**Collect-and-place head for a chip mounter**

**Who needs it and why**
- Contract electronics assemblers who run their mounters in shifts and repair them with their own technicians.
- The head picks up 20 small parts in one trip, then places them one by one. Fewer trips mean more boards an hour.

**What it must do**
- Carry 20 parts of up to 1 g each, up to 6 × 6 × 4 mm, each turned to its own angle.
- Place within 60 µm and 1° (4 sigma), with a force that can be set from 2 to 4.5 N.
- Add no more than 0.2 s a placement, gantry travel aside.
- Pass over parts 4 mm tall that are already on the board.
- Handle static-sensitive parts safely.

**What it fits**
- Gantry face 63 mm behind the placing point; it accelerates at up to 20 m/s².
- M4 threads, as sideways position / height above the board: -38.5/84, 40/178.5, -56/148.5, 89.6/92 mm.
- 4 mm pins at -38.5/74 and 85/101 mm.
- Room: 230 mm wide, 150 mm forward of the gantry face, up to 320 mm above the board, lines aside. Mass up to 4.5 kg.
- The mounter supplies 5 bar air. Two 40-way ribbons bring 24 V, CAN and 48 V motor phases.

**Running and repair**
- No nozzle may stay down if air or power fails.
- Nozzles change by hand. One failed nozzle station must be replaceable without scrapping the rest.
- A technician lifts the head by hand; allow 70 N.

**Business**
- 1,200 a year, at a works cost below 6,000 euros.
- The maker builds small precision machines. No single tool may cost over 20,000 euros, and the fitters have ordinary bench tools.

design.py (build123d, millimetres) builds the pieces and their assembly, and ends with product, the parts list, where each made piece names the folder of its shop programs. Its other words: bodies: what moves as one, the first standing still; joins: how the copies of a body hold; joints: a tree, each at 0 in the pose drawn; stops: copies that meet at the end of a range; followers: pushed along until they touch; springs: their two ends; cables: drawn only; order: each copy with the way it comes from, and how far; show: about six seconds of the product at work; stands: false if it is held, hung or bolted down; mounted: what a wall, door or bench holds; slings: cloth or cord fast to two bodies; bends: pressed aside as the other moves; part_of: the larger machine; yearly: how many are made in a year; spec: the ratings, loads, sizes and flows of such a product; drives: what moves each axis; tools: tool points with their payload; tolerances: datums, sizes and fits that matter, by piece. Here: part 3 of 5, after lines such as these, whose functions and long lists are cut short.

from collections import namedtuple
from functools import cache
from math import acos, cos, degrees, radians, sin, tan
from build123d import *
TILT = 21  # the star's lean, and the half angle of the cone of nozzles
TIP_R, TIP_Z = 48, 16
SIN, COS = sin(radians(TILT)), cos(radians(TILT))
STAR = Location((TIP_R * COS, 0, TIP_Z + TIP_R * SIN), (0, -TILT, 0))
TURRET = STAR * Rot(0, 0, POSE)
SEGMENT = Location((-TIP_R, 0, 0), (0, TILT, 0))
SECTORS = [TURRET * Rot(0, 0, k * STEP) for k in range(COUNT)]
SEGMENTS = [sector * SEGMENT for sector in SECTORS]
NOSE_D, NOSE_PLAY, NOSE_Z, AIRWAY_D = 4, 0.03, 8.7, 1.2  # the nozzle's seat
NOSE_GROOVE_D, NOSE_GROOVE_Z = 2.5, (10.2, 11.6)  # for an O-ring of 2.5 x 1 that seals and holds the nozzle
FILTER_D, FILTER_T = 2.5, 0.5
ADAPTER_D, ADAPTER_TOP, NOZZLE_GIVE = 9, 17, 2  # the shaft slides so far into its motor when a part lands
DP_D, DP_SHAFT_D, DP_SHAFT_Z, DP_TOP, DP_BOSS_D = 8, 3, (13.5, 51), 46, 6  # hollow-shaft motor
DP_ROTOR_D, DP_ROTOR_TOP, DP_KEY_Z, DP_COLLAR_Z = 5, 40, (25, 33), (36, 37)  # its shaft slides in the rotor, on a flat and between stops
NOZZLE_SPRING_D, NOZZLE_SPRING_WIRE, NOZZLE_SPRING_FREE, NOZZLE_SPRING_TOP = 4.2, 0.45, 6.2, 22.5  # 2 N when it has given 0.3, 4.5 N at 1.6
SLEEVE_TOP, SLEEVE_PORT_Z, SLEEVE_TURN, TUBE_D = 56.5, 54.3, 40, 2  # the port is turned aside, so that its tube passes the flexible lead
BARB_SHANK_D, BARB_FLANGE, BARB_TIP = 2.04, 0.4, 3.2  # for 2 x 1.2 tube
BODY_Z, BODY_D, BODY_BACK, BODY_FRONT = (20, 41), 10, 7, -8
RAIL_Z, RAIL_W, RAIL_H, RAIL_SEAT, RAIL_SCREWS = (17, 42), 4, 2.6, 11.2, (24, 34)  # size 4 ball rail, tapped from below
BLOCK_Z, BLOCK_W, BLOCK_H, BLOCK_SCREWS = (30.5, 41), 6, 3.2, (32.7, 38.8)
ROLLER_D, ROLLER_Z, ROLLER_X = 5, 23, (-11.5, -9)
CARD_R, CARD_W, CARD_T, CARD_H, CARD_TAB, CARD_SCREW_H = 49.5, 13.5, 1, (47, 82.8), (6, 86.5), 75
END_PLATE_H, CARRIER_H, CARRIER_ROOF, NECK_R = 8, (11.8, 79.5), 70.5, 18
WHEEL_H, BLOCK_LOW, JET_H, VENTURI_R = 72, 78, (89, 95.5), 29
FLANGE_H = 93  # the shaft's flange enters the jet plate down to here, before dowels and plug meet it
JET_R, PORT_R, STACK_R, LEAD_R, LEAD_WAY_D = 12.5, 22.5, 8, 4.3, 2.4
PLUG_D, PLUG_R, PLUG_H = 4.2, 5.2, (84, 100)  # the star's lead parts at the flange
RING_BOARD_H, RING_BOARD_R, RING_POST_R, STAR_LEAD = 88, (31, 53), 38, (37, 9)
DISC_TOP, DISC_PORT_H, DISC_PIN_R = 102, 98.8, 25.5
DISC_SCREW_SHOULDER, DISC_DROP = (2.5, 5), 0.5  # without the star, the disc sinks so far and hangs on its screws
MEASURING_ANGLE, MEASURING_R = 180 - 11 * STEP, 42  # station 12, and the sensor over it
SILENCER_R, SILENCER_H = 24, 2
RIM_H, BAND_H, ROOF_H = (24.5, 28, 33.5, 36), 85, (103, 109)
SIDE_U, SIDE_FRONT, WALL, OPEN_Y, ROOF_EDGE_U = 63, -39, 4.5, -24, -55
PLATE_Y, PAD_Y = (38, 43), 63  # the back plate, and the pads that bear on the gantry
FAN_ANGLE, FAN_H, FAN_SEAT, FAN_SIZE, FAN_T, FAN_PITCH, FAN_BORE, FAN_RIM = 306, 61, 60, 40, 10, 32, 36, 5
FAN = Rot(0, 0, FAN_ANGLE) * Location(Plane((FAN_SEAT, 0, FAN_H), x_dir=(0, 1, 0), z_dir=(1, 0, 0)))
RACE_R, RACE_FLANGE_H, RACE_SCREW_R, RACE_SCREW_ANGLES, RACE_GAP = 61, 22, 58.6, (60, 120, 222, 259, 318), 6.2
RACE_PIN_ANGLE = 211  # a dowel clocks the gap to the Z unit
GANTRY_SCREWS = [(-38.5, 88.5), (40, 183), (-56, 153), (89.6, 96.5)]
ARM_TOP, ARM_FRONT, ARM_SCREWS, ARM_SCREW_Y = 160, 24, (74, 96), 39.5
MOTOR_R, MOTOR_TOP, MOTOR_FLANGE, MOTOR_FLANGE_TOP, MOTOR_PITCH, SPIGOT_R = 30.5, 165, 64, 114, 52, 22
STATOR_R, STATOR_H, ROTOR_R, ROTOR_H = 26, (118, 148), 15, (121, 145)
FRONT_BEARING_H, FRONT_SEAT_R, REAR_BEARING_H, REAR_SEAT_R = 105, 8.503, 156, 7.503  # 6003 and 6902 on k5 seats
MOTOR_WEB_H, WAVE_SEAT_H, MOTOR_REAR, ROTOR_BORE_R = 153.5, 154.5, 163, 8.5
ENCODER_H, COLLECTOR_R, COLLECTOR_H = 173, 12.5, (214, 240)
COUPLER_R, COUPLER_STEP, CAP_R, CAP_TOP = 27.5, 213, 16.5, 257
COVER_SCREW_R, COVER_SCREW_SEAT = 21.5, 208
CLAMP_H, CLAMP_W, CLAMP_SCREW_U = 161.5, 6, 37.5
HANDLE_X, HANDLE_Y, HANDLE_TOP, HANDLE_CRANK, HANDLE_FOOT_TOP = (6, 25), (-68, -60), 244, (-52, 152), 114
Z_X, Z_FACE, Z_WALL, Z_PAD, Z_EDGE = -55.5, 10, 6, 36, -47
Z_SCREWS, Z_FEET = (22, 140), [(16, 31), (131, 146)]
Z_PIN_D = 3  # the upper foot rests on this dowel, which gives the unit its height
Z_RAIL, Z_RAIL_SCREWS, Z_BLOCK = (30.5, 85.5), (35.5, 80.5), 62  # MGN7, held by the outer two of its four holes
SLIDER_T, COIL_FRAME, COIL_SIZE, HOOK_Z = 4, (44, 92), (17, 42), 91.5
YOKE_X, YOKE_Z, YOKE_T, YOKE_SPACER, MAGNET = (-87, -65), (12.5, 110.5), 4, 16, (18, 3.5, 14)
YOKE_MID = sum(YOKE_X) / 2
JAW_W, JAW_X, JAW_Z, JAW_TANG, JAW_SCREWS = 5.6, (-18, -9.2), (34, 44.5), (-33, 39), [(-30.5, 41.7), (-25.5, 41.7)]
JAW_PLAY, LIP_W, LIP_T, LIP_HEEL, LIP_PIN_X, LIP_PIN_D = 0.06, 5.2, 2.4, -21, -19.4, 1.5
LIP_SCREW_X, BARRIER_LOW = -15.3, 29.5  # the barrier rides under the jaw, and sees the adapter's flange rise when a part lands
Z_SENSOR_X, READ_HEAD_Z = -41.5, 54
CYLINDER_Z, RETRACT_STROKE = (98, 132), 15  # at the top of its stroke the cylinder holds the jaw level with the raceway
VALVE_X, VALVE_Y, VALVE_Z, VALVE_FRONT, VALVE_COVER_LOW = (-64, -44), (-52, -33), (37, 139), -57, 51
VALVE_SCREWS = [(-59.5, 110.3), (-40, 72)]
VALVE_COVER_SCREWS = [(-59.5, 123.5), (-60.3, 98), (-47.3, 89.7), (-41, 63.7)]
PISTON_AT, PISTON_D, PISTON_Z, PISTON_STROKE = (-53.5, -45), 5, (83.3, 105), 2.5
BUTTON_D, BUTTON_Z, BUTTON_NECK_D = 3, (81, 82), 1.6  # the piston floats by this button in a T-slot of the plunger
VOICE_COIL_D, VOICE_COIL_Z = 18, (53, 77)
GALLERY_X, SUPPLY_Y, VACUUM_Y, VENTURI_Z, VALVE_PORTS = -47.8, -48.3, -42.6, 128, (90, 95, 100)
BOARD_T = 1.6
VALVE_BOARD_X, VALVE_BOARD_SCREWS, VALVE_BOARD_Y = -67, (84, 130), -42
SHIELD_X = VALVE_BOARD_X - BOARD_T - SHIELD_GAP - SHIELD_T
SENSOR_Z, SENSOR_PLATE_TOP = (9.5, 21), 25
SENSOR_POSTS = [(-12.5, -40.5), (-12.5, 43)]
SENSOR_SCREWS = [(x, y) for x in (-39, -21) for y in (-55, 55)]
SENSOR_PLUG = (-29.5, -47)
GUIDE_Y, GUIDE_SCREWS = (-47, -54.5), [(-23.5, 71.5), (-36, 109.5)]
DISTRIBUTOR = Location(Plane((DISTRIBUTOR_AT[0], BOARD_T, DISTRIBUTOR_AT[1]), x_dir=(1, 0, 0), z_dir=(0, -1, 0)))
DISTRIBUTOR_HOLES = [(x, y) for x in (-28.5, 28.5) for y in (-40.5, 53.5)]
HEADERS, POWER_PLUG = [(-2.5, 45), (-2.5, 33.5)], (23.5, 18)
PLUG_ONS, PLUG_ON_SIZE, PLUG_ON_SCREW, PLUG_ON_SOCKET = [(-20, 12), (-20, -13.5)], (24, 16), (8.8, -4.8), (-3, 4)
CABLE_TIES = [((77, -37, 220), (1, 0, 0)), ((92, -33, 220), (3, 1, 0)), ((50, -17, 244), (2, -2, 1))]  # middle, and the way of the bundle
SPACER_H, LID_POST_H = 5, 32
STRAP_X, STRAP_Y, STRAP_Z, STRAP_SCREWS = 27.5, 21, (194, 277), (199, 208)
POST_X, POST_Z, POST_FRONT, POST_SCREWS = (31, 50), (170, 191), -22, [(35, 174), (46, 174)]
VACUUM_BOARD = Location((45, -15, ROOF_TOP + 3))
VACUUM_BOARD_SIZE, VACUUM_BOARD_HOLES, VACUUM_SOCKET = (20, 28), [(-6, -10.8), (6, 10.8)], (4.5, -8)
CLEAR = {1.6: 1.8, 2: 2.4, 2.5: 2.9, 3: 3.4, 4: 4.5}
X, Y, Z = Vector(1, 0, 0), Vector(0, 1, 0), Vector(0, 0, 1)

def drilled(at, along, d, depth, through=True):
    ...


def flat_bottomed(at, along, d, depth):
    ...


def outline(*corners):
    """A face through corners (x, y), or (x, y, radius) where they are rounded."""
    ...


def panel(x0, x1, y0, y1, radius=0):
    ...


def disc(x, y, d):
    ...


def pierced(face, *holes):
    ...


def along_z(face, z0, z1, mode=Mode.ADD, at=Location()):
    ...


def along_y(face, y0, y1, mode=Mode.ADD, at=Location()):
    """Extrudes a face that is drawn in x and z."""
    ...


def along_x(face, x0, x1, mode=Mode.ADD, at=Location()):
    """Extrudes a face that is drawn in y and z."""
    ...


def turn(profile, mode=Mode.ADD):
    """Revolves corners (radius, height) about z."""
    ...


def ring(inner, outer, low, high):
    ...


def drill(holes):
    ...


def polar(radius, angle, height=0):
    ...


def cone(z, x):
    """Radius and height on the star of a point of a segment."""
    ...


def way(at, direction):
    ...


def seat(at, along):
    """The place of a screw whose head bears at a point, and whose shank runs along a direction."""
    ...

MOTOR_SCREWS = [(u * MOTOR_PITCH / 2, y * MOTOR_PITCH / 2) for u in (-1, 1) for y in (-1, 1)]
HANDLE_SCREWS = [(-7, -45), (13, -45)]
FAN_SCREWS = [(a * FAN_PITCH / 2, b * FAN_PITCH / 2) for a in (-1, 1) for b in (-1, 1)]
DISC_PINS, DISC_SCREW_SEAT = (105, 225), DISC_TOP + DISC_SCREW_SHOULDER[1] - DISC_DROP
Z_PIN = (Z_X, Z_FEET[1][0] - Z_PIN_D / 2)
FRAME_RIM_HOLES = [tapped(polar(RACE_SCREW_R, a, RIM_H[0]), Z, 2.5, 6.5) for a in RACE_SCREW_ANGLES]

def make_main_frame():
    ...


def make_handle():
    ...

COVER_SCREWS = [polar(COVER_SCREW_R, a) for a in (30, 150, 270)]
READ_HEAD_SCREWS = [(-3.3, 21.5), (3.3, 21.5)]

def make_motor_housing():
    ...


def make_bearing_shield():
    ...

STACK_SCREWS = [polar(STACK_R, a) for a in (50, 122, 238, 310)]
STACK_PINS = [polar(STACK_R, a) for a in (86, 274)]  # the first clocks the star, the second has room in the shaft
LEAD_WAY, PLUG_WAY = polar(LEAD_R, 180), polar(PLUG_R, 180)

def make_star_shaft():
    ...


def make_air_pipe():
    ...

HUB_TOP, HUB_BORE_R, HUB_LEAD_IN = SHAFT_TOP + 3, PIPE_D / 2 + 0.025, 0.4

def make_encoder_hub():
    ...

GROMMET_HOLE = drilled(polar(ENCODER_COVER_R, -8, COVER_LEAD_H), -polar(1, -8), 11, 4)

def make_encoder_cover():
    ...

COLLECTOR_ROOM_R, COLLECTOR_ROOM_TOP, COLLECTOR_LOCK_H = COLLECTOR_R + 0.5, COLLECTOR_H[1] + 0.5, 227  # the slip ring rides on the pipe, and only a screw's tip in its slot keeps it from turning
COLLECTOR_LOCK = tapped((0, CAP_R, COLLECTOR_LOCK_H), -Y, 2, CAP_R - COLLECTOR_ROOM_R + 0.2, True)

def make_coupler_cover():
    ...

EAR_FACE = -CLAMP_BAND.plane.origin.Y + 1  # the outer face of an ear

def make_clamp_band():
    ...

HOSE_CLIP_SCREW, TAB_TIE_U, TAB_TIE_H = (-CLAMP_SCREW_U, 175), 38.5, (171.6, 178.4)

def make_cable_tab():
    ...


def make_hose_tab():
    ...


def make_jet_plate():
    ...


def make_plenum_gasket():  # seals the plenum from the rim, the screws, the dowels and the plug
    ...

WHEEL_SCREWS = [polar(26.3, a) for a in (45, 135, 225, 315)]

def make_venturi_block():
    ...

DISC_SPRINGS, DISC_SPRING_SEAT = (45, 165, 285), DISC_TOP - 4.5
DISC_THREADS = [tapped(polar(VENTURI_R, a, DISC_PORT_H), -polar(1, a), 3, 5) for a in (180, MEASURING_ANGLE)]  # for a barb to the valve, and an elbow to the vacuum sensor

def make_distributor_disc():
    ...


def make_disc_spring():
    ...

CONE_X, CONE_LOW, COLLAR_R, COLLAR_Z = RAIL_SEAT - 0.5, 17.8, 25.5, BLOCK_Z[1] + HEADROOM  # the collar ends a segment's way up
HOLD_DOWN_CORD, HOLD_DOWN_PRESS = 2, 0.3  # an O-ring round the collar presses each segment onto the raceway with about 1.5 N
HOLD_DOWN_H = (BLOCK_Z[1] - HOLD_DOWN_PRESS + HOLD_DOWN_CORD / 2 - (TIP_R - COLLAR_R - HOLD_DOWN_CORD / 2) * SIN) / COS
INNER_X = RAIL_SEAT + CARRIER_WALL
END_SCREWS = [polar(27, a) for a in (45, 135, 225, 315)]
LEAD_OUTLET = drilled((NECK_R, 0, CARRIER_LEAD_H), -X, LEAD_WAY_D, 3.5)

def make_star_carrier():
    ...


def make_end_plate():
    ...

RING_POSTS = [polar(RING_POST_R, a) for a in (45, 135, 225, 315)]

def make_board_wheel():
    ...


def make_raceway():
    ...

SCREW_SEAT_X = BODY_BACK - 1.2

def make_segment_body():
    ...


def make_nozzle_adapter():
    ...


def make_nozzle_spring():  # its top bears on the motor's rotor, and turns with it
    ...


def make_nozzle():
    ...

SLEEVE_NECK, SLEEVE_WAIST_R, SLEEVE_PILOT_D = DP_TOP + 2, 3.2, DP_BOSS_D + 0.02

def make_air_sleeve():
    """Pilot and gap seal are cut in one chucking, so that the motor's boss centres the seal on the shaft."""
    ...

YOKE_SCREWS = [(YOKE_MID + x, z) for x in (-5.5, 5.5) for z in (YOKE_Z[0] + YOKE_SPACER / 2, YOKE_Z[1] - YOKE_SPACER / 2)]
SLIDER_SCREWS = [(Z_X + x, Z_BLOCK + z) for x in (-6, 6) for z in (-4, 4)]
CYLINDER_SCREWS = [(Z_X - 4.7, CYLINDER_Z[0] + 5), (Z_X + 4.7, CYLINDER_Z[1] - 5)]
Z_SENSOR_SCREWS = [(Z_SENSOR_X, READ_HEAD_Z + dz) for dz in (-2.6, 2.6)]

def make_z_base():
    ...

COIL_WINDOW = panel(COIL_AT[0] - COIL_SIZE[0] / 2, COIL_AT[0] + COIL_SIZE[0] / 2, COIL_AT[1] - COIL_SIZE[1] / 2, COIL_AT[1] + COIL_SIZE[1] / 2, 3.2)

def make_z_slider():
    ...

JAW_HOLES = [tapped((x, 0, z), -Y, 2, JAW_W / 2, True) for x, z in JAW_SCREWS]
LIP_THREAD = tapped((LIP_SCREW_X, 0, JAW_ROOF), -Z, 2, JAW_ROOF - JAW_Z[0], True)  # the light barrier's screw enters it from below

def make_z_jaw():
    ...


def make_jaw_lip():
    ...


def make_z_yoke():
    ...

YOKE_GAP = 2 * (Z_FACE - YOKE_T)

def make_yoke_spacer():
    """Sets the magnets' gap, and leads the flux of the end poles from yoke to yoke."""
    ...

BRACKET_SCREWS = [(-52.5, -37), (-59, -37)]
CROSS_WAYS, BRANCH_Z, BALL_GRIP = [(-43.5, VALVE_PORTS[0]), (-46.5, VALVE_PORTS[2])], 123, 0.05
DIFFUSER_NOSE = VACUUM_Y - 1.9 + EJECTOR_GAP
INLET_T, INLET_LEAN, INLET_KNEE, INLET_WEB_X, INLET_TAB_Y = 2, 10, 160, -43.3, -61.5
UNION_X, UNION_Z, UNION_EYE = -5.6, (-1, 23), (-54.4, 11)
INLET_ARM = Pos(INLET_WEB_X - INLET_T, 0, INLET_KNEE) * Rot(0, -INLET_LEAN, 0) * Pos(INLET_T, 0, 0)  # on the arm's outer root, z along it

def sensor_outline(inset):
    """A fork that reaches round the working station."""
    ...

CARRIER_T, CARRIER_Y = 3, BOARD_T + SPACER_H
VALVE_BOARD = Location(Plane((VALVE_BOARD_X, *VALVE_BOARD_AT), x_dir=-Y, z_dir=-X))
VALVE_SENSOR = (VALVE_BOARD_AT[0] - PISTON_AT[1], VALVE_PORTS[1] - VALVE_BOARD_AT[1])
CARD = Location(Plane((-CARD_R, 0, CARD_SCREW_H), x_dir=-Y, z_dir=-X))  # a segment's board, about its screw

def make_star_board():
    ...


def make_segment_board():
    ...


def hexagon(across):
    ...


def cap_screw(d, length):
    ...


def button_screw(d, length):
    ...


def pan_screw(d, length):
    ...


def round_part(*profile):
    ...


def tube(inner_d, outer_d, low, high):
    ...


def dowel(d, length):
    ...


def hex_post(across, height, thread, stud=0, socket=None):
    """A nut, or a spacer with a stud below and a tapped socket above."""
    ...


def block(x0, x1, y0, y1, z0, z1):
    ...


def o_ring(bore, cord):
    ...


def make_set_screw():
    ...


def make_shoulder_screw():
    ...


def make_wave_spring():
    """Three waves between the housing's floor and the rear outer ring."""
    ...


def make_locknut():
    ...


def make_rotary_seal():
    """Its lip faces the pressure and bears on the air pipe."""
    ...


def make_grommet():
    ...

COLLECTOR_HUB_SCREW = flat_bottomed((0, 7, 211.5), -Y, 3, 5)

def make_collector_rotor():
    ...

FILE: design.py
def make_collector_stator():
    (low, high), bore = COLLECTOR_H, 5.03
    with BuildPart() as stator:
        turn([(bore, low), (COLLECTOR_R, low), (COLLECTOR_R, high), (bore, high), (bore, 236.03), (bore + 1, 236.03), (bore + 1, 217.97), (bore, 217.97)])
        along_z(panel(-COLLECTOR_LOCK.d / 2 - 0.1, COLLECTOR_LOCK.d / 2 + 0.1, COLLECTOR_R - 1.6, COLLECTOR_R), COLLECTOR_LOCK_H - 3, COLLECTOR_LOCK_H + 3, Mode.SUBTRACT)
    return stator.part


def make_star_rotor():
    """Its hub shuts the front inner ring in."""
    (low, high), hub = ROTOR_H, FRONT_BEARING_H + 10
    return round_part((ROTOR_BORE_R, hub), (ROTOR_BORE_R + 1.5, hub), (ROTOR_BORE_R + 1.5, low), (ROTOR_R, low), (ROTOR_R, high), (ROTOR_BORE_R, high))


def make_star_plug():
    """Four contacts in a nose with a lead-in; the star's dowel has turned it right before it enters."""
    boot = [(0.95, PLUG_H[0]), (0.95, BLOCK_LOW), (1.15, BLOCK_LOW), (1.15, PLUG_H[0])]
    return round_part((0, PLUG_H[0]), *boot, (PLUG_D / 2, PLUG_H[0]), (PLUG_D / 2, FLANGE_H - 0.1), (1.55, FLANGE_H - 0.1), (1.55, FLANGE_H + 1.2), (1.25, FLANGE_H + 1.6), (0, FLANGE_H + 1.6))


def make_shaft_socket():
    return round_part((1.8, FLANGE_H + 0.1), (PLUG_D / 2, FLANGE_H + 0.1), (PLUG_D / 2, PLUG_H[1]), (0, PLUG_H[1]), (0, FLANGE_H + 1.8), (1.6, FLANGE_H + 1.8), (1.6, FLANGE_H + 0.3))


def make_star_stator():
    """Twelve wound teeth in a laminated ring."""
    low, high = STATOR_H
    with BuildPart() as stator:
        turn([(ROTOR_R + 1.5, low), (STATOR_R - 2, low), (STATOR_R - 2, low + 3), (STATOR_R, low + 3), (STATOR_R, high), (ROTOR_R + 1.5, high), (ROTOR_R + 1.5, high - 3), (ROTOR_R + 0.4, high - 3),
              (ROTOR_R + 0.4, low + 3), (ROTOR_R + 1.5, low + 3)])
        with BuildSketch(Plane.XY.offset(low)):
            with PolarLocations(ROTOR_R + 3.5, 12):
                Rectangle(8, 1)
        extrude(amount=high - low, mode=Mode.SUBTRACT)
    return stator.part


def make_star_read_head():
    with BuildPart() as head:
        along_x(outline((16.5, MOTOR_REAR), (24.5, MOTOR_REAR), (24.5, 179), (16.5, 179), (16.5, ENCODER_H + 1.7), (18.6, ENCODER_H + 1.7), (18.6, ENCODER_H - 0.7), (16.5, ENCODER_H - 0.7)), -6, 6)
        drill([drilled((*at, 179), -Z, 2.2, 16) for at in READ_HEAD_SCREWS])
    return head.part


def make_top_fitting():
    with BuildPart() as fitting:
        turn([(3, -6), (6.2, -6), (13.157 / 2, -5.6), (13.157 / 2, 0), (9, 0), (9, 11), (8.3, 12), (8.3, 13.5), (6, 13.5), (6, 9.5), (6.4, 9.5), (6.4, 8), (5, 8), (5, 0), (3, 0)])
        along_z(hexagon(7), -6, 0, Mode.SUBTRACT)
    return fitting.part


def make_push_in(d, height):
    """A straight push-in fitting with an M5 stud."""
    return round_part((1, -3.4), (2.5, -3.4), (2.5, 0), (d / 2, 0), (d / 2, height), (2, height), (2, 1), (1, 1))


def make_barb():
    """Drawn like a screw, with a plain shank."""
    shank = BARB_SHANK_D / 2
    return round_part((0.5, -1.5), (shank - 0.12, -1.5), (shank, -1.2), (shank, 0), (1.35, 0), (1.35, BARB_FLANGE), (0.65, BARB_FLANGE), (0.65, 1.6), (0.78, 1.6), (0.6, BARB_TIP), (0.5, BARB_TIP))


BIG_BARB, DISC_BARB_HEX, DISC_STUD = [(1.3, 0), (1.3, 1.8), (1.6, 1.8), (1.2, 4.2)], 3, 3.5  # for 4 x 2.5 tube
SENSOR_ELBOW_REACH, SENSOR_ELBOW_W = MEASURING_R - VENTURI_R, 4.5


def make_disc_barb():
    with BuildPart() as barb:
        along_z(hexagon(4.5), 0, DISC_BARB_HEX)
        turn([(0, -DISC_STUD), (1.5, -DISC_STUD), (1.5, 0), (1.3, 0), *[(r, DISC_BARB_HEX + z) for r, z in BIG_BARB], (0, DISC_BARB_HEX + BIG_BARB[-1][1])])
        turn(ring(0, 0.9, -DISC_STUD, 9), Mode.SUBTRACT)
    return barb.part


def make_sensor_elbow():
    """A long square shank with its barb toward +x."""
    half = SENSOR_ELBOW_W / 2
    with BuildPart() as elbow:
        along_z(panel(-half, half, -half, half, 0.5), 0, SENSOR_ELBOW_REACH + half)
        turn(ring(0, 1.5, -DISC_STUD, 0))
        add(Pos(half, 0, SENSOR_ELBOW_REACH) * Rot(0, 90, 0) * round_part((0, 0), *BIG_BARB, (0, BIG_BARB[-1][1])))
        turn(ring(0, 0.8, -DISC_STUD, SENSOR_ELBOW_REACH + 1), Mode.SUBTRACT)
        along_x(disc(0, SENSOR_ELBOW_REACH, 1.5), 0, 9, Mode.SUBTRACT)
    return elbow.part


ELBOW_REACH, ELBOW_BARB = 20, 9


def make_exhaust_elbow():
    with BuildPart() as elbow:
        turn([(0, -3.2), (2.5, -3.2), (2.5, 0), (4, 0), (4, ELBOW_REACH + 4), (0, ELBOW_REACH + 4)])
        along_y(disc(0, ELBOW_REACH, 7), 0, ELBOW_BARB)
        turn(ring(0, 1.5, -3.2, ELBOW_REACH + 1), Mode.SUBTRACT)
        along_y(disc(0, ELBOW_REACH, 4), 0, ELBOW_BARB, Mode.SUBTRACT)
    return elbow.part


def make_air_union():
    """A push-in union with a mounting eye, drawn on the bracket's arm."""
    with BuildPart() as union:
        with Locations((UNION_X, SUPPLY_Y, 0)):
            low, high = UNION_Z
            end = [(2, 4), (4.2, 4), (4.2, 3), (3.8, 3), (3.8, 0), (5, 0), (5, 8), (4.3, 9)]
            add(round_part(*[(r, low + z) for r, z in end], *[(r, high - z) for r, z in reversed(end)]))
        along_x(panel(UNION_EYE[0] - 2.6, SUPPLY_Y - 3.2, UNION_EYE[1] - 3, UNION_EYE[1] + 3, 1), -6.5, 0)
        drill([drilled((0, *UNION_EYE), -X, 2.5, 6.5)])
    return union.part


HOSE_D, HOSE_IN_CLIP, CLIP_W, CLIP_T = 10, (-9.5, 6.5), 9, 2


def make_hose_clip():
    """A P-clip, drawn about its screw."""
    with BuildPart() as clip:
        along_z(pierced(disc(*HOSE_IN_CLIP, HOSE_D + 3), disc(*HOSE_IN_CLIP, HOSE_D)), -CLIP_W / 2, CLIP_W / 2)
        along_z(panel(HOSE_IN_CLIP[0] + 3, 3.5, 0, CLIP_T), -CLIP_W / 2, CLIP_W / 2)
        drill([drilled((0, 0, 0), Y, CLEAR[3], CLIP_T)])
    return clip.part


def make_segment_rail():
    with BuildPart() as rail:
        along_z(panel(RAIL_SEAT - RAIL_H, RAIL_SEAT, -RAIL_W / 2, RAIL_W / 2), *RAIL_Z)
        for side in (-1, 1):  # ball tracks
            along_z(panel(9, 9.8, side * RAIL_W / 2 - 0.3, side * RAIL_W / 2 + 0.3), *RAIL_Z, Mode.SUBTRACT)
        drill([drilled((RAIL_SEAT, 0, z), -X, 1.6, RAIL_H) for z in RAIL_SCREWS])
    return rail.part


def make_segment_carriage():
    top, half = RAIL_SEAT - RAIL_H - 0.05, RAIL_W / 2 + 0.03
    side = [(BODY_BACK, BLOCK_W / 2), (BODY_BACK + BLOCK_H, BLOCK_W / 2), (BODY_BACK + BLOCK_H, half), (9.77, half), (9.77, half - 0.3), (9.03, half - 0.3), (9.03, half), (top, half)]
    with BuildPart() as carriage:
        along_z(outline(*side, *[(x, -y) for x, y in reversed(side)]), *BLOCK_Z)
        drill([drilled((BODY_BACK, 0, z), X, 1.6, top - BODY_BACK) for z in BLOCK_SCREWS])
    return carriage.part


def make_dp_motor():
    bore, pocket, flange, room = DP_SHAFT_D / 2 + 0.03, NOZZLE_SPRING_D / 2 + 0.15, ADAPTER_TOP + NOZZLE_GIVE + 0.1, DP_ROTOR_D / 2 + 0.03
    return round_part((pocket, flange), (4.5, flange), (4.5, BODY_Z[0]), (DP_D / 2, BODY_Z[0]), (DP_D / 2, DP_TOP), (DP_BOSS_D / 2, DP_TOP), (DP_BOSS_D / 2, SLEEVE_NECK), (bore, SLEEVE_NECK),
                      (bore, DP_ROTOR_TOP + 0.03), (room, DP_ROTOR_TOP + 0.03), (room, NOZZLE_SPRING_TOP - 0.03), (pocket, NOZZLE_SPRING_TOP - 0.03))


def make_dp_rotor():
    bore, (low, high) = DP_SHAFT_D / 2 + 0.02, DP_COLLAR_Z
    with BuildPart() as rotor:
        turn(ring(bore, DP_ROTOR_D / 2, NOZZLE_SPRING_TOP, DP_ROTOR_TOP))
        turn(ring(0, 2, low, high + NOZZLE_GIVE), Mode.SUBTRACT)
        along_z(panel(bore - 0.31, 2, -1.2, 1.2), *DP_KEY_Z)
    return rotor.part


def make_dp_shaft():
    shaft = DP_SHAFT_D / 2
    with BuildPart() as hollow:
        turn(ring(AIRWAY_D / 2, shaft, *DP_SHAFT_Z))
        turn(ring(AIRWAY_D / 2, 1.9, *DP_COLLAR_Z))
        along_z(panel(shaft - 0.3, 2, -2, 2), DP_KEY_Z[0] - NOZZLE_GIVE - 0.2, DP_KEY_Z[1] + 0.2, Mode.SUBTRACT)
    return hollow.part


def make_follower():
    """A ball bearing on an M2 stud, drawn like a screw."""
    low, high = BODY_FRONT - ROLLER_X[1], BODY_FRONT - ROLLER_X[0]
    with BuildPart() as follower:
        turn([(0, -3.2), (1, -3.2), (1, 0), (1.9, 0), (1.9, low), (ROLLER_D / 2, low), (ROLLER_D / 2, high), (0, high)])
        along_z(hexagon(1.3), high - 1, high, Mode.SUBTRACT)
    return follower.part


FLEX_W, FLEX_T, FLEX_LAP = 6.5, 0.06, 2.5
FLEX_X, FLEX_R, FLEX_BACKING, FLEX_BACKING_TOP = -7.5, 7.5, 0.3, 63  # the arch has 110 thicknesses of radius when the segment is down
FLEX_EYE = (CARD_R + CARD_T / 2, 42, 2.7)  # centre and radius of the fixed loop round the board's lower edge


def make_flex_lead():
    """The amber lead: soldered to the front of a segment's board and bonded up its back, then an arch that rolls on the steel backing of its moving leg."""
    (eye_r, eye_h, eye), back = FLEX_EYE, CARD_R - FLEX_T
    arch_r = back - FLEX_R
    arch_h = ((TIP_R - arch_r) * COS + FLEX_R - FLEX_X) / SIN
    leg_top = (TIP_R - arch_r) * SIN + arch_h * COS

    def side(out):
        outer, inner, neck = CARD_R + CARD_T + out, CARD_R - out, CARD_H[0] - 1
        return [Polyline((outer, CARD_H[0] + FLEX_LAP), (outer, neck), (eye_r + (eye + out) * 0.8, eye_h + (eye + out) * 0.6)),
                ThreePointArc((eye_r + (eye + out) * 0.8, eye_h + (eye + out) * 0.6), (eye_r, eye_h - eye - out), (eye_r - (eye + out) * 0.8, eye_h + (eye + out) * 0.6)),
                Polyline((eye_r - (eye + out) * 0.8, eye_h + (eye + out) * 0.6), (inner, neck), (inner, arch_h)),
                ThreePointArc((inner, arch_h), (arch_r, arch_h + inner - arch_r), cone(leg_top, FLEX_X + FLEX_T - out)),
                Line(cone(leg_top, FLEX_X + FLEX_T - out), cone(BODY_Z[1], FLEX_X + FLEX_T - out))]
    with BuildPart() as lead:
        with BuildSketch(Plane.XZ.rotated((0, 0, 180))):
            with BuildLine():
                first, second = side(0), side(FLEX_T)
                Line(first[0] @ 0, second[0] @ 0)
                Line(first[-1] @ 1, second[-1] @ 1)
            make_face()
        extrude(amount=FLEX_W / 2, both=True)
        face, foot = FLEX_X + FLEX_T / 2, BODY_Z[1] + FLEX_BACKING
        along_y(outline((face, BODY_Z[1]), (-DP_D / 2, BODY_Z[1]), (-DP_D / 2, foot), (face + FLEX_BACKING, foot, 0.5), (face + FLEX_BACKING, FLEX_BACKING_TOP), (face, FLEX_BACKING_TOP)),
                -FLEX_W / 2, FLEX_W / 2, at=SEGMENT)
    return lead.part


def make_card_socket():
    with BuildPart() as socket:
        along_z(panel(-CARD_R - CARD_T - 1.2, -CARD_R + 1.2, -4.5, 4.5), CARD_H[1] + 0.2, RING_BOARD_H)
        along_z(panel(-CARD_R - CARD_T, -CARD_R, -CARD_TAB[0] / 2 - 0.1, CARD_TAB[0] / 2 + 0.1), CARD_H[1], CARD_TAB[1] + 0.3, Mode.SUBTRACT)
    return socket.part


@cache
def make_pressure_sensor():
    """Hangs under its board, with a 3 mm barb."""
    with BuildPart() as sensor:
        along_z(panel(-3.5, 3.5, -3.5, 3.5), -2.6, 0)
        turn(ring(0.5, 1.5, -6, -2.6))
    return sensor.part


def make_silencer():
    return round_part((1.7, SILENCER_H + 3.5), (5, SILENCER_H + 3.5), (5, SILENCER_H), (SILENCER_R, SILENCER_H, 1), (SILENCER_R, END_PLATE_H), (20, END_PLATE_H), (20, END_PLATE_H - 2), (7.5, END_PLATE_H - 2),
                      (7.5, END_PLATE_H), (1.7, END_PLATE_H))


def make_z_rail():
    with BuildPart() as rail:
        along_z(panel(Z_X - 3.5, Z_X + 3.5, Z_FACE - 4.8, Z_FACE), *Z_RAIL)
        for side in (-1, 1):
            along_z(panel(Z_X + side * 3.5 - 0.5, Z_X + side * 3.5 + 0.5, 6.2, 7.6), *Z_RAIL, Mode.SUBTRACT)
        for z in [Z_RAIL_SCREWS[0] + 15 * k for k in range(4)]:
            drill([flat_bottomed((Z_X, Z_FACE - 4.8, z), Y, 4.2, 2.3), drilled((Z_X, Z_FACE, z), -Y, CLEAR[2], 2.6)])
    return rail.part


def make_z_carriage():
    side = [(8.5, SLIDER_T / 2), (8.5, 8.5), (3.53, 8.5), (3.53, 7.57), (3.03, 7.57), (3.03, 6.23), (3.53, 6.23), (3.53, 5.15)]
    with BuildPart() as carriage:
        along_z(outline(*[(Z_X + x, y) for x, y in side], *[(Z_X - x, y) for x, y in reversed(side)]), Z_BLOCK - 11.25, Z_BLOCK + 11.25)
        drill([flat_bottomed((x, SLIDER_T / 2, z), Y, 2, 2.5) for x, z in SLIDER_SCREWS])
    return carriage.part


def make_z_coil():
    with BuildPart() as coil:
        along_y(Face(COIL_WINDOW.outer_wire().offset_2d(-0.05)), -SLIDER_T / 2, SLIDER_T / 2)
    return coil.part


def make_z_read_head():
    with BuildPart() as head:
        along_y(panel(Z_SENSOR_X - 4.5, Z_SENSOR_X + 4.5, READ_HEAD_Z - 6, READ_HEAD_Z + 6, 0.5), 3, Z_FACE)
        drill([flat_bottomed((x, Z_FACE, z), -Y, 2, 4.8) for x, z in Z_SENSOR_SCREWS])
    return head.part


BARRIER_X = (JAW_X[0] - 1.2, -7)


def make_light_barrier():
    """It looks toward +x, and its heel lies against the jaw."""
    back, eye = BARRIER_X
    with BuildPart() as barrier:
        along_y(outline((back, BARRIER_LOW), (eye, BARRIER_LOW), (eye, JAW_Z[0] - 1), (JAW_X[1], JAW_Z[0]), (JAW_X[0], JAW_Z[0]), (JAW_X[0], JAW_Z[0] + 2), (back, JAW_Z[0] + 2)), -2.5, 2.5)
        drill([drilled((LIP_SCREW_X, 0, BARRIER_LOW), Z, 2.2, JAW_Z[0] - BARRIER_LOW)])
    return barrier.part


def make_retract_cylinder():
    with BuildPart() as cylinder:
        along_z(panel(Z_X - 7, Z_X + 7, -6, Z_FACE, 1), *CYLINDER_Z)
        along_z(panel(Z_X - 4, Z_X + 4, -16, -6, 1), CYLINDER_Z[0] + 9, CYLINDER_Z[1] - 9)  # its solenoid valve
        along_z(disc(Z_X, 0, 3.06), CYLINDER_Z[0], CYLINDER_Z[0] + 4, Mode.SUBTRACT)
        along_z(disc(Z_X, 0, 6), CYLINDER_Z[0] + 4, CYLINDER_Z[0] + 8 + RETRACT_STROKE, Mode.SUBTRACT)
        drill([drilled((x, -6, z), Y, 2.2, 16) for x, z in CYLINDER_SCREWS])
    return cylinder.part


def make_retract_rod():
    piston = CYLINDER_Z[0] + 4 + RETRACT_STROKE
    return round_part((0, HOOK_Z - 1.5), (3, HOOK_Z - 1.5), (3, HOOK_Z), (1.5, HOOK_Z), (1.5, piston), (2.97, piston), (2.97, piston + 4), (0, piston + 4))


def make_voice_coil():
    low, high = VOICE_COIL_Z
    return round_part((0, low), (VOICE_COIL_D / 2, low, 0.5), (VOICE_COIL_D / 2, high), (1.53, high), (1.53, high - 3), (5.03, high - 3), (5.03, high - 15 - 2 * PISTON_STROKE), (0, high - 15 - 2 * PISTON_STROKE))

def make_plunger():
    top, (low, high) = VOICE_COIL_Z[1] - 3 - PISTON_STROKE, BUTTON_Z
    with BuildPart() as plunger:
        turn([(0, top - 12), (5, top - 12), (5, top), (1.5, top), (1.5, low - 1), (2.3, low - 1), (2.3, high + 1), (0, high + 1)])
        slot = [(BUTTON_D / 2 + 0.2, low - 0.01), (BUTTON_D / 2 + 0.2, high + 0.01), (BUTTON_NECK_D / 2 + 0.2, high + 0.01), (BUTTON_NECK_D / 2 + 0.2, high + 1)]
        along_y(outline(*slot, *[(-x, z) for x, z in reversed(slot)]), -3, 3, Mode.SUBTRACT)
    return plunger.part


def make_component_sensor():
    with BuildPart() as sensor:
        along_z(sensor_outline(0), *SENSOR_Z)
        chamfer(sensor.edges().group_by(Axis.Z)[0], 0.6)
        for side in (-1, 1):  # windows of the laser beam
            along_y(panel(-10, 1, 11, 18, 1), side * 35 - 2, side * 35 + 2, Mode.SUBTRACT)
            along_y(disc(2.8, 14.5, 2), side * 35 - 2, side * 35 + 2, Mode.SUBTRACT)
        along_z(panel(SENSOR_PLUG[0] - 5.5, SENSOR_PLUG[0] + 5.5, SENSOR_PLUG[1] - 3, SENSOR_PLUG[1] + 3, 1.5), SENSOR_Z[1], 29)
        drill([flat_bottomed((*at, SENSOR_Z[1]), -Z, 3, 5) for at in SENSOR_SCREWS])
    return sensor.part


def make_fan_frame():
    with BuildPart() as frame:
        with BuildSketch():
            RectangleRounded(FAN_SIZE, FAN_SIZE, 2.5)
            Circle(18.7, mode=Mode.SUBTRACT)
            with Locations(*FAN_SCREWS):
                Circle(1.7, mode=Mode.SUBTRACT)
        extrude(amount=FAN_T)
        with BuildSketch():
            Circle(10)
            with PolarLocations(14, 3, start_angle=90):
                Rectangle(10.5, 2)
        extrude(amount=1.5)
        turn(ring(0, 4, 1.5, 5))
        turn(ring(4, 4.5, 4, 5))
    return frame.part


def make_fan_impeller():
    with BuildPart() as impeller:
        turn([(4.03, 2), (10, 2), (10, 9.3, 1), (0, 9.3), (0, 5.03), (4.53, 5.03), (4.53, 3.97), (4.03, 3.97)])
        blade = Pos(13.6, 0, 5.6) * Rot(40, 0, 0) * Solid.make_box(8.6, 9, 0.7, Plane((-4.6, -4.5, -0.35)))
        with PolarLocations(0, 7):
            add(blade)
    return impeller.part


GUARD_WIRE = 1.2


def make_fan_guard():
    """Two wire rings on two bowed wires, whose ends are eyes."""
    half = FAN_PITCH / 2
    with BuildPart() as guard:
        with Locations((0, 0, 1.2 * GUARD_WIRE)):
            for radius in (8.3, 14.5):
                Torus(radius, GUARD_WIRE / 2)
        for side in (-1, 1):
            with BuildLine(Plane.XY.offset(GUARD_WIRE / 2), mode=Mode.PRIVATE) as bow:
                FilletPolyline((side * (half - 1.5), half - 1.5), (0, 0), (side * (half - 1.5), 1.5 - half), radius=5)
            sweep(Plane(bow.wire() @ 0, z_dir=bow.wire() % 0) * disc(0, 0, GUARD_WIRE - 0.1), bow.wire())
        for at in FAN_SCREWS:
            along_z(pierced(disc(*at, 6), disc(*at, 3.4)), 0, GUARD_WIRE)
    return guard.part


def make_header():
    with BuildPart() as header:
        along_z(panel(-29, 29, -4.4, 4.4), 0, 10)
        along_z(panel(-27.5, 27.5, -3.2, 3.2), 3, 10, Mode.SUBTRACT)
        along_z(panel(-2, 2, 3, 5), 4, 10, Mode.SUBTRACT)
        with Locations((0, 0, 3)):
            with GridLocations(2.54, 2.54, 20, 2):
                Box(0.64, 0.64, 6, align=(Align.CENTER, Align.CENTER, Align.MIN))
        along_y(outline((-28, 2), (-31, 2), (-33, 10), (-38, 15), (-36.5, 18), (-32, 16), (-28, 10)), -3, 3)
        along_y(outline((28, 2), (31, 2), (31, 14), (32.5, 18), (29.5, 19), (26.5, 16), (28, 14)), -3, 3)
    return header.part


def make_power_plug():
    """A six-way header of 4.2 mm pitch with its plug."""
    with BuildPart() as plug:
        along_z(panel(-5, 5, -7, 7, 0.5), 0, 13)
        along_z(panel(-4.6, 4.6, -6.7, 6.7, 0.5), 13, 22)
        along_z(panel(4.6, 7, -2, 2), 8, 20)
        with Locations((0, 0, 22)):
            with GridLocations(4.2, 4.2, 2, 3):
                Box(3.2, 3.2, 6, mode=Mode.SUBTRACT)
    return plug.part


# ================================================================ Places
def into(holes, grip, at=Location()):
    """The places of screws that clamp so much grip against tapped holes."""
    return [at * seat(hole.at - hole.along * grip, hole.along) for hole in holes]


def from_front(spots, y):
    return [seat((x, y, z), Y) for x, z in spots]


def on_star(spots, height, along=-Z, at=STAR):
    return [at * seat((*tuple(spot)[:2], height), along) for spot in spots]


HERE = Pos(0, 0, -SENSOR_Z[0])
FIXED, TURNING = HERE * STAR, HERE * TURRET
FAN_AT = STAR * FAN
BAND_AT = [STAR, STAR * Rot(0, 0, 180)]
BAND_SCREW_AT = [STAR * seat((u, -EAR_FACE, CLAMP_H), Y) for u in (-CLAMP_SCREW_U, CLAMP_SCREW_U)]
CLIP_AT = STAR * Pos(HOSE_CLIP_SCREW[0], EAR_FACE + 1, HOSE_CLIP_SCREW[1]) * Rot(0, TILT, 0)
CLIP_SCREW_AT = [CLIP_AT * seat((0, CLIP_T, 0), -Y)]
NUT_AT = [*[STAR * seat((u, EAR_FACE + 1, CLAMP_H), -Y) for u in (-CLAMP_SCREW_U, CLAMP_SCREW_U)], CLIP_AT * seat((0, -1, 0), Y)]
MOTOR_SCREW_AT = on_star(MOTOR_SCREWS, MOTOR_FLANGE_TOP)
HANDLE_SCREW_AT = on_star(HANDLE_SCREWS, HANDLE_FOOT_TOP)
COVER_SCREW_AT = on_star(COVER_SCREWS, COVER_SCREW_SEAT)
READ_HEAD_SCREW_AT = on_star(READ_HEAD_SCREWS, 179)
GROMMET_AT = STAR * seat(GROMMET_HOLE.at, GROMMET_HOLE.along)
COLLECTOR_SCREW_AT = [STAR * seat(COLLECTOR_LOCK.at, -Y)]
HUB_SCREW_AT = [TURRET * seat(COLLECTOR_HUB_SCREW.at - Y / 2, -Y)]
DISC_SCREW_AT = on_star([polar(DISC_PIN_R, a) for a in DISC_PINS], DISC_TOP + DISC_SCREW_SHOULDER[1])
DISC_BARB_AT, SENSOR_ELBOW_AT = [STAR * Location(Plane(hole.at, x_dir=Z, z_dir=-hole.along)) for hole in DISC_THREADS]
DISC_SPRING_AT = [STAR * Pos(polar(DISC_PIN_R - 0.5, a, DISC_SPRING_SEAT)) for a in DISC_SPRINGS]
RACE_SCREW_AT = into(FRAME_RIM_HOLES, RIM_H[0] - RACE_FLANGE_H, STAR)
RACE_PIN_AT = [STAR * Pos(polar(RACE_SCREW_R, RACE_PIN_ANGLE, RACE_FLANGE_H + 0.2))]
GANTRY_SCREW_AT = from_front(GANTRY_SCREWS, PLATE_Y[0])
RETAINER_AT = from_front(GANTRY_SCREWS, PAD_Y - 0.5)
STACK_SCREW_AT = on_star(STACK_SCREWS, CARRIER_ROOF, Z, TURRET)
STACK_PIN_AT = [TURRET * Pos(at + Z * (FLANGE_H - 18)) for at in STACK_PINS]
VENTURI_BARB_AT = [at * seat((-PORT_R, 0, BLOCK_LOW), Z) for at in SECTORS]
LEAD_BUSH_AT = TURRET * seat(LEAD_OUTLET.at, LEAD_OUTLET.along)
WHEEL_SCREW_AT = on_star(WHEEL_SCREWS, WHEEL_H, Z, TURRET)
RING_POST_AT = on_star(RING_POSTS, BLOCK_LOW, -Z, TURRET)
RING_SCREW_AT = on_star(RING_POSTS, RING_BOARD_H + BOARD_T, -Z, TURRET)
END_SCREW_AT = on_star(END_SCREWS, END_PLATE_H, Z, TURRET)
SILENCER_SCREW_AT = on_star([(0, 0)], SILENCER_H + 3.5, Z, TURRET)
RAIL_SCREW_AT = [at * seat((INNER_X + 0.04, 0, z), -X) for at in SEGMENTS for z in RAIL_SCREWS]
BODY_SCREW_AT = [at * seat((SCREW_SEAT_X, 0, z), X) for at in SEGMENTS for z in BLOCK_SCREWS]
FOLLOWER_AT = [at * seat((BODY_FRONT, 0, ROLLER_Z), X) for at in SEGMENTS]
NOZZLE_SEAL_AT = [at * Pos(0, 0, sum(NOSE_GROOVE_Z) / 2) for at in SEGMENTS]
NOZZLE_FILTER_AT = [at * Pos(0, 0, NOSE_Z) for at in SEGMENTS]
NOZZLE_SPRING_AT = [at * Pos(0, 0, ADAPTER_TOP) for at in SEGMENTS]
SLEEVE_AT = [at * Rot(0, 0, -SLEEVE_TURN) for at in SEGMENTS]
SLEEVE_BARB_AT = [at * seat((-SLEEVE_WAIST_R, 0, SLEEVE_PORT_Z), X) for at in SLEEVE_AT]
CARD_AT = [at * CARD for at in SECTORS]
CARD_SCREW_AT = [at * Pos(0, 0, CARD_T) for at in CARD_AT]
YOKE_AT = [Pos(0, Z_FACE - YOKE_T, 0), Pos(0, -Z_FACE, 0)]
YOKE_SPACER_AT = [Pos(YOKE_MID, 0, z) for z in (YOKE_Z[0] + YOKE_SPACER / 2, YOKE_Z[1] - YOKE_SPACER / 2)]
BUFFER_AT = [Pos(YOKE_MID, 0, YOKE_Z[0] + YOKE_SPACER), Pos(YOKE_MID, 0, YOKE_Z[1] - YOKE_SPACER - 2)]
MAGNET_AT = [Pos(YOKE_MID, side * (YOKE_GAP - MAGNET[1]) / 2, sum(YOKE_Z) / 2 + (k - 1.5) * (MAGNET[2] + 0.5)) for side in (1, -1) for k in range(4)]
YOKE_SCREW_AT = from_front(YOKE_SCREWS, -Z_FACE)
Z_SCREW_AT = from_front([(Z_X, z) for z in Z_SCREWS], Z_FACE + 2)
Z_RAIL_SCREW_AT = from_front([(Z_X, z) for z in Z_RAIL_SCREWS], Z_FACE - 2.5)
SLIDER_SCREW_AT = from_front(SLIDER_SCREWS, -SLIDER_T / 2)
JAW_SCREW_AT = into(JAW_HOLES, SLIDER_T / 2)
LIP_SCREW_AT = into([LIP_THREAD], LIP_T)
LIP_PIN_AT = [Pos(LIP_PIN_X, 0, JAW_TANG[1])]
BARRIER_SCREW_AT = [seat((LIP_SCREW_X, 0, BARRIER_LOW), Z)]
Z_PIN_AT = from_front([Z_PIN], PLATE_Y[1])
CYLINDER_SCREW_AT = from_front(CYLINDER_SCREWS, -6)
Z_SENSOR_SCREW_AT = [seat((x, Z_FACE + Z_WALL, z), -Y) for x, z in Z_SENSOR_SCREWS]
PISTON = Pos(*PISTON_AT)
VALVE_WASHER_AT = from_front(VALVE_SCREWS, VALVE_FRONT)
VALVE_SCREW_AT = from_front(VALVE_SCREWS, VALVE_FRONT - 0.5)
VALVE_COVER_SCREW_AT = from_front(VALVE_COVER_SCREWS, VALVE_FRONT)
WAY_PLUG_AT = [seat((VALVE_X[1] - 1.05, y, z), -X) for y, z in CROSS_WAYS]
GALLERY_PLUG_AT = [Pos(GALLERY_X, VACUUM_Y, VALVE_Z[1] - 2.2)]
VALVE_FITTING_AT = [seat((GALLERY_X, SUPPLY_Y, VALVE_Z[1]), -Z), seat((PISTON_AT[0], VALVE_Y[1], VALVE_PORTS[1]), -Y)]
ELBOW_AT = Location(Plane((GALLERY_X, VALVE_Y[1], VENTURI_Z), x_dir=-X, z_dir=Y)) * Rot(0, 0, -35)  # swivelled so that the hose clears the key of a gantry screw
DIFFUSER_AT = seat((GALLERY_X, DIFFUSER_NOSE, VENTURI_Z), -Y)
BRANCH_AT = seat((VALVE_X[1], SUPPLY_Y, BRANCH_Z), -X)
VALVE_SENSOR_AT = VALVE_BOARD * Pos(*VALVE_SENSOR)
BRACKET_SCREW_AT = [seat((*at, VALVE_Z[1] + INLET_T), -Z) for at in BRACKET_SCREWS]
UNION_COLLAR_AT = [INLET_ARM * seat((UNION_X, SUPPLY_Y, z), inward) for z, inward in zip(UNION_Z, (Z, -Z))]
UNION_SCREW_AT = [INLET_ARM * seat((INLET_T, *UNION_EYE), -X)]
VALVE_SPACER_AT = [seat((VALVE_X[0], VALVE_BOARD_Y, z), X) for z in VALVE_BOARD_SCREWS]
SHIELD_SPACER_AT = [seat((VALVE_BOARD_X - BOARD_T, VALVE_BOARD_Y, z), X) for z in VALVE_BOARD_SCREWS]
SHIELD_SCREW_AT = [seat((SHIELD_X, VALVE_BOARD_Y, z), X) for z in VALVE_BOARD_SCREWS]
GUIDE_SCREW_AT = [seat((x, y - 1, z), Y) for (x, z), y in zip(GUIDE_SCREWS, GUIDE_Y)]
KEY_GUIDE_AT = from_front(GANTRY_SCREWS[:1], GUIDE_Y[0] - 1) + from_front(GANTRY_SCREWS[1:2], POST_FRONT)
OPEN_GUIDE_AT = [Location(Plane((x, y, z), x_dir=mouth, z_dir=-Y)) for (x, z), y, mouth in zip(GANTRY_SCREWS[2:], (INLET_TAB_Y, SIDE_FRONT), (-X, way(STAR, X)))]
SENSOR_POST_SCREW_AT = [seat((*at, SENSOR_Z[1] + 2), Z) for at in SENSOR_POSTS]
SENSOR_SCREW_AT = [seat((*at, SENSOR_PLATE_TOP), -Z) for at in SENSOR_SCREWS]
FAN_WASHER_AT = [FAN_AT * Pos(*at, FAN_T + GUARD_WIRE) for at in FAN_SCREWS]
FAN_SCREW_AT = [at * Pos(0, 0, 0.5) for at in FAN_WASHER_AT]
FAN_PLUG_AT = STAR * Pos(58.5, SIDE_FRONT, 92)
STANDOFF_AT = [DISTRIBUTOR * Pos(*at, -SPACER_H - CARRIER_T) for at in DISTRIBUTOR_HOLES]
LID_POST_AT = [DISTRIBUTOR * Pos(*at, BOARD_T) for at in DISTRIBUTOR_HOLES]
LID_WASHER_AT = [at * Pos(0, 0, LID_POST_H) for at in LID_POST_AT]
LID_SCREW_AT = [at * Pos(0, 0, 0.5) for at in LID_WASHER_AT]
HEADER_AT = [DISTRIBUTOR * Pos(*at, BOARD_T) for at in HEADERS]
PLUG_ON_AT = [DISTRIBUTOR * Pos(*at, BOARD_T + SPACER_H) for at in PLUG_ONS]
STACKER_AT = [at * Pos(*PLUG_ON_SOCKET, -SPACER_H) for at in PLUG_ON_AT]
PLUG_ON_POST_AT = [at * Pos(*PLUG_ON_SCREW, -SPACER_H) for at in PLUG_ON_AT]
PLUG_ON_SCREW_AT = [at * Pos(*PLUG_ON_SCREW, BOARD_T) for at in PLUG_ON_AT]
SPACER_SCREW_AT = [at * Pos(0, 0, -BOARD_T) * Rot(180, 0, 0) for at in PLUG_ON_POST_AT]
CARRIER_SCREW_AT = [seat((x, ARM_SCREW_Y, ARM_TOP + CARRIER_T), -Z) for x in ARM_SCREWS]
STRAP_SCREW_AT = from_front([(STRAP_X, z) for z in STRAP_SCREWS], STRAP_Y)
POST_SCREW_AT = [seat((x, PLATE_Y[1], z), -Y) for x, z in POST_SCREWS]
TIE_AT = [Location(Plane(at, x_dir=Vector(along).cross(Z), z_dir=along)) for at, along in CABLE_TIES]
VACUUM_SPACER_AT = [STAR * VACUUM_BOARD * Pos(*at, -3) for at in VACUUM_BOARD_HOLES]
VACUUM_SCREW_AT = [STAR * VACUUM_BOARD * Pos(*at, BOARD_T) for at in VACUUM_BOARD_HOLES]


def copies(places, piece):
    return [HERE * at * piece for at in places]


if __name__ == "__main__":
    assembly = Compound(children=[
        FIXED * make_main_frame(),  # Main frame-1
        *copies(GANTRY_SCREW_AT, cap_screw(4, 35)),  # Gantry screw
        *copies(RETAINER_AT, tube(3.95, 7, 0, 0.8)),  # Screw retainer
        HERE * make_handle(),  # Handle-1
        *copies(HANDLE_SCREW_AT, cap_screw(4, 10)),  # Handle screw

        FIXED * make_motor_housing(),  # Motor housing-1
        FIXED * make_bearing_shield(),  # Bearing shield-1
        FIXED * make_star_stator(),  # Star motor stator-1
        TURNING * make_star_rotor(),  # Star motor rotor-1
        TURNING * make_star_shaft(),  # Star shaft-1
        FIXED * Pos(0, 0, FRONT_BEARING_H) * tube(17, 22.8, 0, 10),  # Front bearing inner ring-1
        FIXED * Pos(0, 0, FRONT_BEARING_H) * tube(22.9, 35, 0, 10),  # Front bearing outer ring-1
        FIXED * Pos(0, 0, REAR_BEARING_H) * tube(15, 19.2, 0, 7),  # Rear bearing inner ring-1
        FIXED * Pos(0, 0, REAR_BEARING_H) * tube(19.3, 28, 0, 7),  # Rear bearing outer ring-1
        FIXED * Pos(0, 0, WAVE_SEAT_H) * make_wave_spring(),  # Wave spring-1
        TURNING * Pos(0, 0, MOTOR_REAR) * make_locknut(),  # Locknut-1
        TURNING * make_air_pipe(),  # Air pipe-1
        TURNING * make_encoder_hub(),  # Encoder hub-1
        TURNING * tube(17, 36, ENCODER_H, ENCODER_H + 1),  # Star encoder disc-1
        FIXED * make_star_read_head(),  # Star encoder read head-1
        *copies(READ_HEAD_SCREW_AT, cap_screw(2, 20)),  # Read head screw
        TURNING * Pos(LEAD_WAY) * tube(1.9, 2.3, PLUG_H[1], HUB_TOP),  # Lead sleeve-1
        TURNING * Pos(PLUG_WAY) * make_shaft_socket(),  # Shaft socket-1
        TURNING * make_collector_rotor(),  # Collector ring rotor-1
        *copies(HUB_SCREW_AT, make_set_screw()),  # Rotor set screw
        FIXED * make_collector_stator(),  # Collector ring stator-1
        FIXED * make_encoder_cover(),  # Encoder cover-1
        HERE * GROMMET_AT * make_grommet(),  # Grommet-1
        FIXED * make_coupler_cover(),  # Coupler cover-1
        FIXED * make_rotary_seal(),  # Rotary air seal-1
        *copies(COLLECTOR_SCREW_AT, cap_screw(2, 5)),  # Collector screw
        *copies(COVER_SCREW_AT, cap_screw(3, 50)),  # Cover screw
        FIXED * Pos(0, 0, CAP_TOP) * make_top_fitting(),  # Air inlet fitting-1
        FIXED * Pos(0, 0, CAP_TOP) * round_part((5.05, 8), (6.4, 8), (6.4, 9.5), (6, 9.5), (6, 14.3), (8.6, 14.3), (8.6, 16.3, 0.8), (5.05, 16.3)),  # Air inlet collar-1
        *copies(MOTOR_SCREW_AT, cap_screw(4, 10)),  # Motor screw
        *copies(BAND_AT, make_clamp_band()),  # Clamp band
        FIXED * make_cable_tab(),  # Cable tab-1
        FIXED * make_hose_tab(),  # Hose tab-1
        HERE * CLIP_AT * make_hose_clip(),  # Hose clip-1
        *copies(BAND_SCREW_AT, cap_screw(3, 8)),  # Band screw
        *copies(CLIP_SCREW_AT, cap_screw(3, 6)),  # Clip screw
        *copies(NUT_AT, hex_post(5.5, 2.4, 3)),  # Band nut

        FIXED * make_distributor_disc(),  # Distributor disc-1
        *copies(DISC_SCREW_AT, make_shoulder_screw()),  # Disc screw
        HERE * DISC_BARB_AT * make_disc_barb(),  # Disc barb-1
        HERE * SENSOR_ELBOW_AT * make_sensor_elbow(),  # Sensor elbow-1
        *copies(DISC_SPRING_AT, make_disc_spring()),  # Disc spring
        FIXED * make_raceway(),  # Raceway-1
        *copies(RACE_PIN_AT, dowel(2, 8)),  # Raceway pin
        *copies(RACE_SCREW_AT, button_screw(2.5, 8)),  # Raceway screw

        TURNING * make_jet_plate(),  # Jet plate-1
        TURNING * make_plenum_gasket(),  # Plenum gasket-1
        TURNING * make_venturi_block(),  # Venturi block-1
        *copies(VENTURI_BARB_AT, make_barb()),  # Venturi barb
        TURNING * Pos(PLUG_WAY) * make_star_plug(),  # Star plug-1
        TURNING * make_star_carrier(),  # Star carrier-1
        TURNING * Pos(0, 0, HOLD_DOWN_H) * o_ring(2 * COLLAR_R, HOLD_DOWN_CORD),  # Hold-down ring-1
        HERE * LEAD_BUSH_AT * tube(1.9, 2.3, -4, 2),  # Lead bush-1
        *copies(STACK_PIN_AT, dowel(2, 20)),  # Stack pin
        *copies(STACK_SCREW_AT, cap_screw(3, 30)),  # Stack screw
        TURNING * make_board_wheel(),  # Board wheel-1
        *copies(WHEEL_SCREW_AT, cap_screw(2.5, 10)),  # Wheel screw
        *copies(RING_POST_AT, hex_post(4.5, RING_BOARD_H - BLOCK_LOW, 2.5, 5, 6)),  # Star board post
        TURNING * Pos(0, 0, RING_BOARD_H) * make_star_board(),  # Star board-1
        *copies(RING_SCREW_AT, button_screw(2.5, 6)),  # Star board screw
        TURNING * make_end_plate(),  # End plate-1
        *copies(END_SCREW_AT, pan_screw(2, 6)),  # End plate screw
        TURNING * make_silencer(),  # Silencer-1
        *copies(SILENCER_SCREW_AT, button_screw(3, 6)),  # Silencer screw

        *copies(SEGMENTS, make_segment_rail()),  # Segment rail
        *copies(RAIL_SCREW_AT, cap_screw(1.6, 10)),  # Rail screw
        *copies(SEGMENTS, make_segment_carriage()),  # Segment carriage
        *copies(SEGMENTS, make_segment_body()),  # Segment body
        *copies(BODY_SCREW_AT, cap_screw(1.6, 2.5)),  # Body screw
        *copies(FOLLOWER_AT, make_follower()),  # Follower bearing
        *copies(SEGMENTS, make_dp_motor()),  # Nozzle motor
        *copies(SEGMENTS, make_dp_rotor()),  # Nozzle motor rotor
        *copies(SEGMENTS, make_dp_shaft()),  # Nozzle motor shaft
        *copies(SLEEVE_AT, make_air_sleeve()),  # Air sleeve
        *copies(SLEEVE_BARB_AT, make_barb()),  # Sleeve barb
        *copies(NOZZLE_SPRING_AT, make_nozzle_spring()),  # Nozzle spring
        *copies(SEGMENTS, make_nozzle_adapter()),  # Nozzle adapter
        *copies(NOZZLE_FILTER_AT, tube(0, FILTER_D + 0.2, 0, FILTER_T)),  # Nozzle filter
        *copies(NOZZLE_SEAL_AT, o_ring(NOSE_GROOVE_D, 1)),  # Nozzle seal
        *copies(SEGMENTS, make_nozzle()),  # Nozzle
        *copies(SECTORS, make_card_socket()),  # Card socket
        *copies(CARD_AT, make_segment_board()),  # Segment board
        *copies(CARD_SCREW_AT, pan_screw(1.6, 4)),  # Segment board screw
        *copies(SECTORS, make_flex_lead()),  # Flexible lead

        *copies(Z_PIN_AT, dowel(Z_PIN_D, 12)),  # Z unit pin
        HERE * make_z_base(),  # Z base-1
        *copies(Z_SCREW_AT, cap_screw(4, 30)),  # Z unit screw
        HERE * make_z_rail(),  # Z rail-1
        *copies(Z_RAIL_SCREW_AT, cap_screw(2, 6)),  # Z rail screw
        HERE * make_z_carriage(),  # Z carriage-1
        HERE * make_z_slider(),  # Z slider-1
        *copies(SLIDER_SCREW_AT, cap_screw(2, 6)),  # Slider screw
        HERE * make_z_coil(),  # Z motor coil-1
        HERE * make_z_jaw(),  # Z jaw-1
        *copies(JAW_SCREW_AT, cap_screw(2, 5)),  # Jaw screw
        *copies(LIP_PIN_AT, dowel(LIP_PIN_D, 5)),  # Lip pin
        HERE * make_jaw_lip(),  # Jaw lip-1
        *copies(LIP_SCREW_AT, cap_screw(2, 6)),  # Lip screw
        HERE * make_light_barrier(),  # Z light barrier-1
        *copies(BARRIER_SCREW_AT, cap_screw(2, 8)),  # Barrier screw
        HERE * block(Z_SENSOR_X - 2.5, Z_SENSOR_X + 2.5, SLIDER_T / 2, SLIDER_T / 2 + 0.5, 50, 72),  # Z scale-1
        HERE * make_z_read_head(),  # Z encoder read head-1
        *copies(Z_SENSOR_SCREW_AT, cap_screw(2, 10)),  # Z sensor screw
        *copies(YOKE_AT, make_z_yoke()),  # Z yoke
        *copies(MAGNET_AT, block(*[side * size / 2 for size in MAGNET for side in (-1, 1)])),  # Z motor magnet
        *copies(YOKE_SPACER_AT, make_yoke_spacer()),  # Yoke spacer
        *copies(BUFFER_AT, tube(0, 6, 0, 2)),  # Z buffer
        *copies(YOKE_SCREW_AT, cap_screw(3, 25)),  # Yoke screw
        HERE * make_retract_cylinder(),  # Retract cylinder-1
        HERE * Pos(Z_X, 0, 0) * make_retract_rod(),  # Retract rod-1
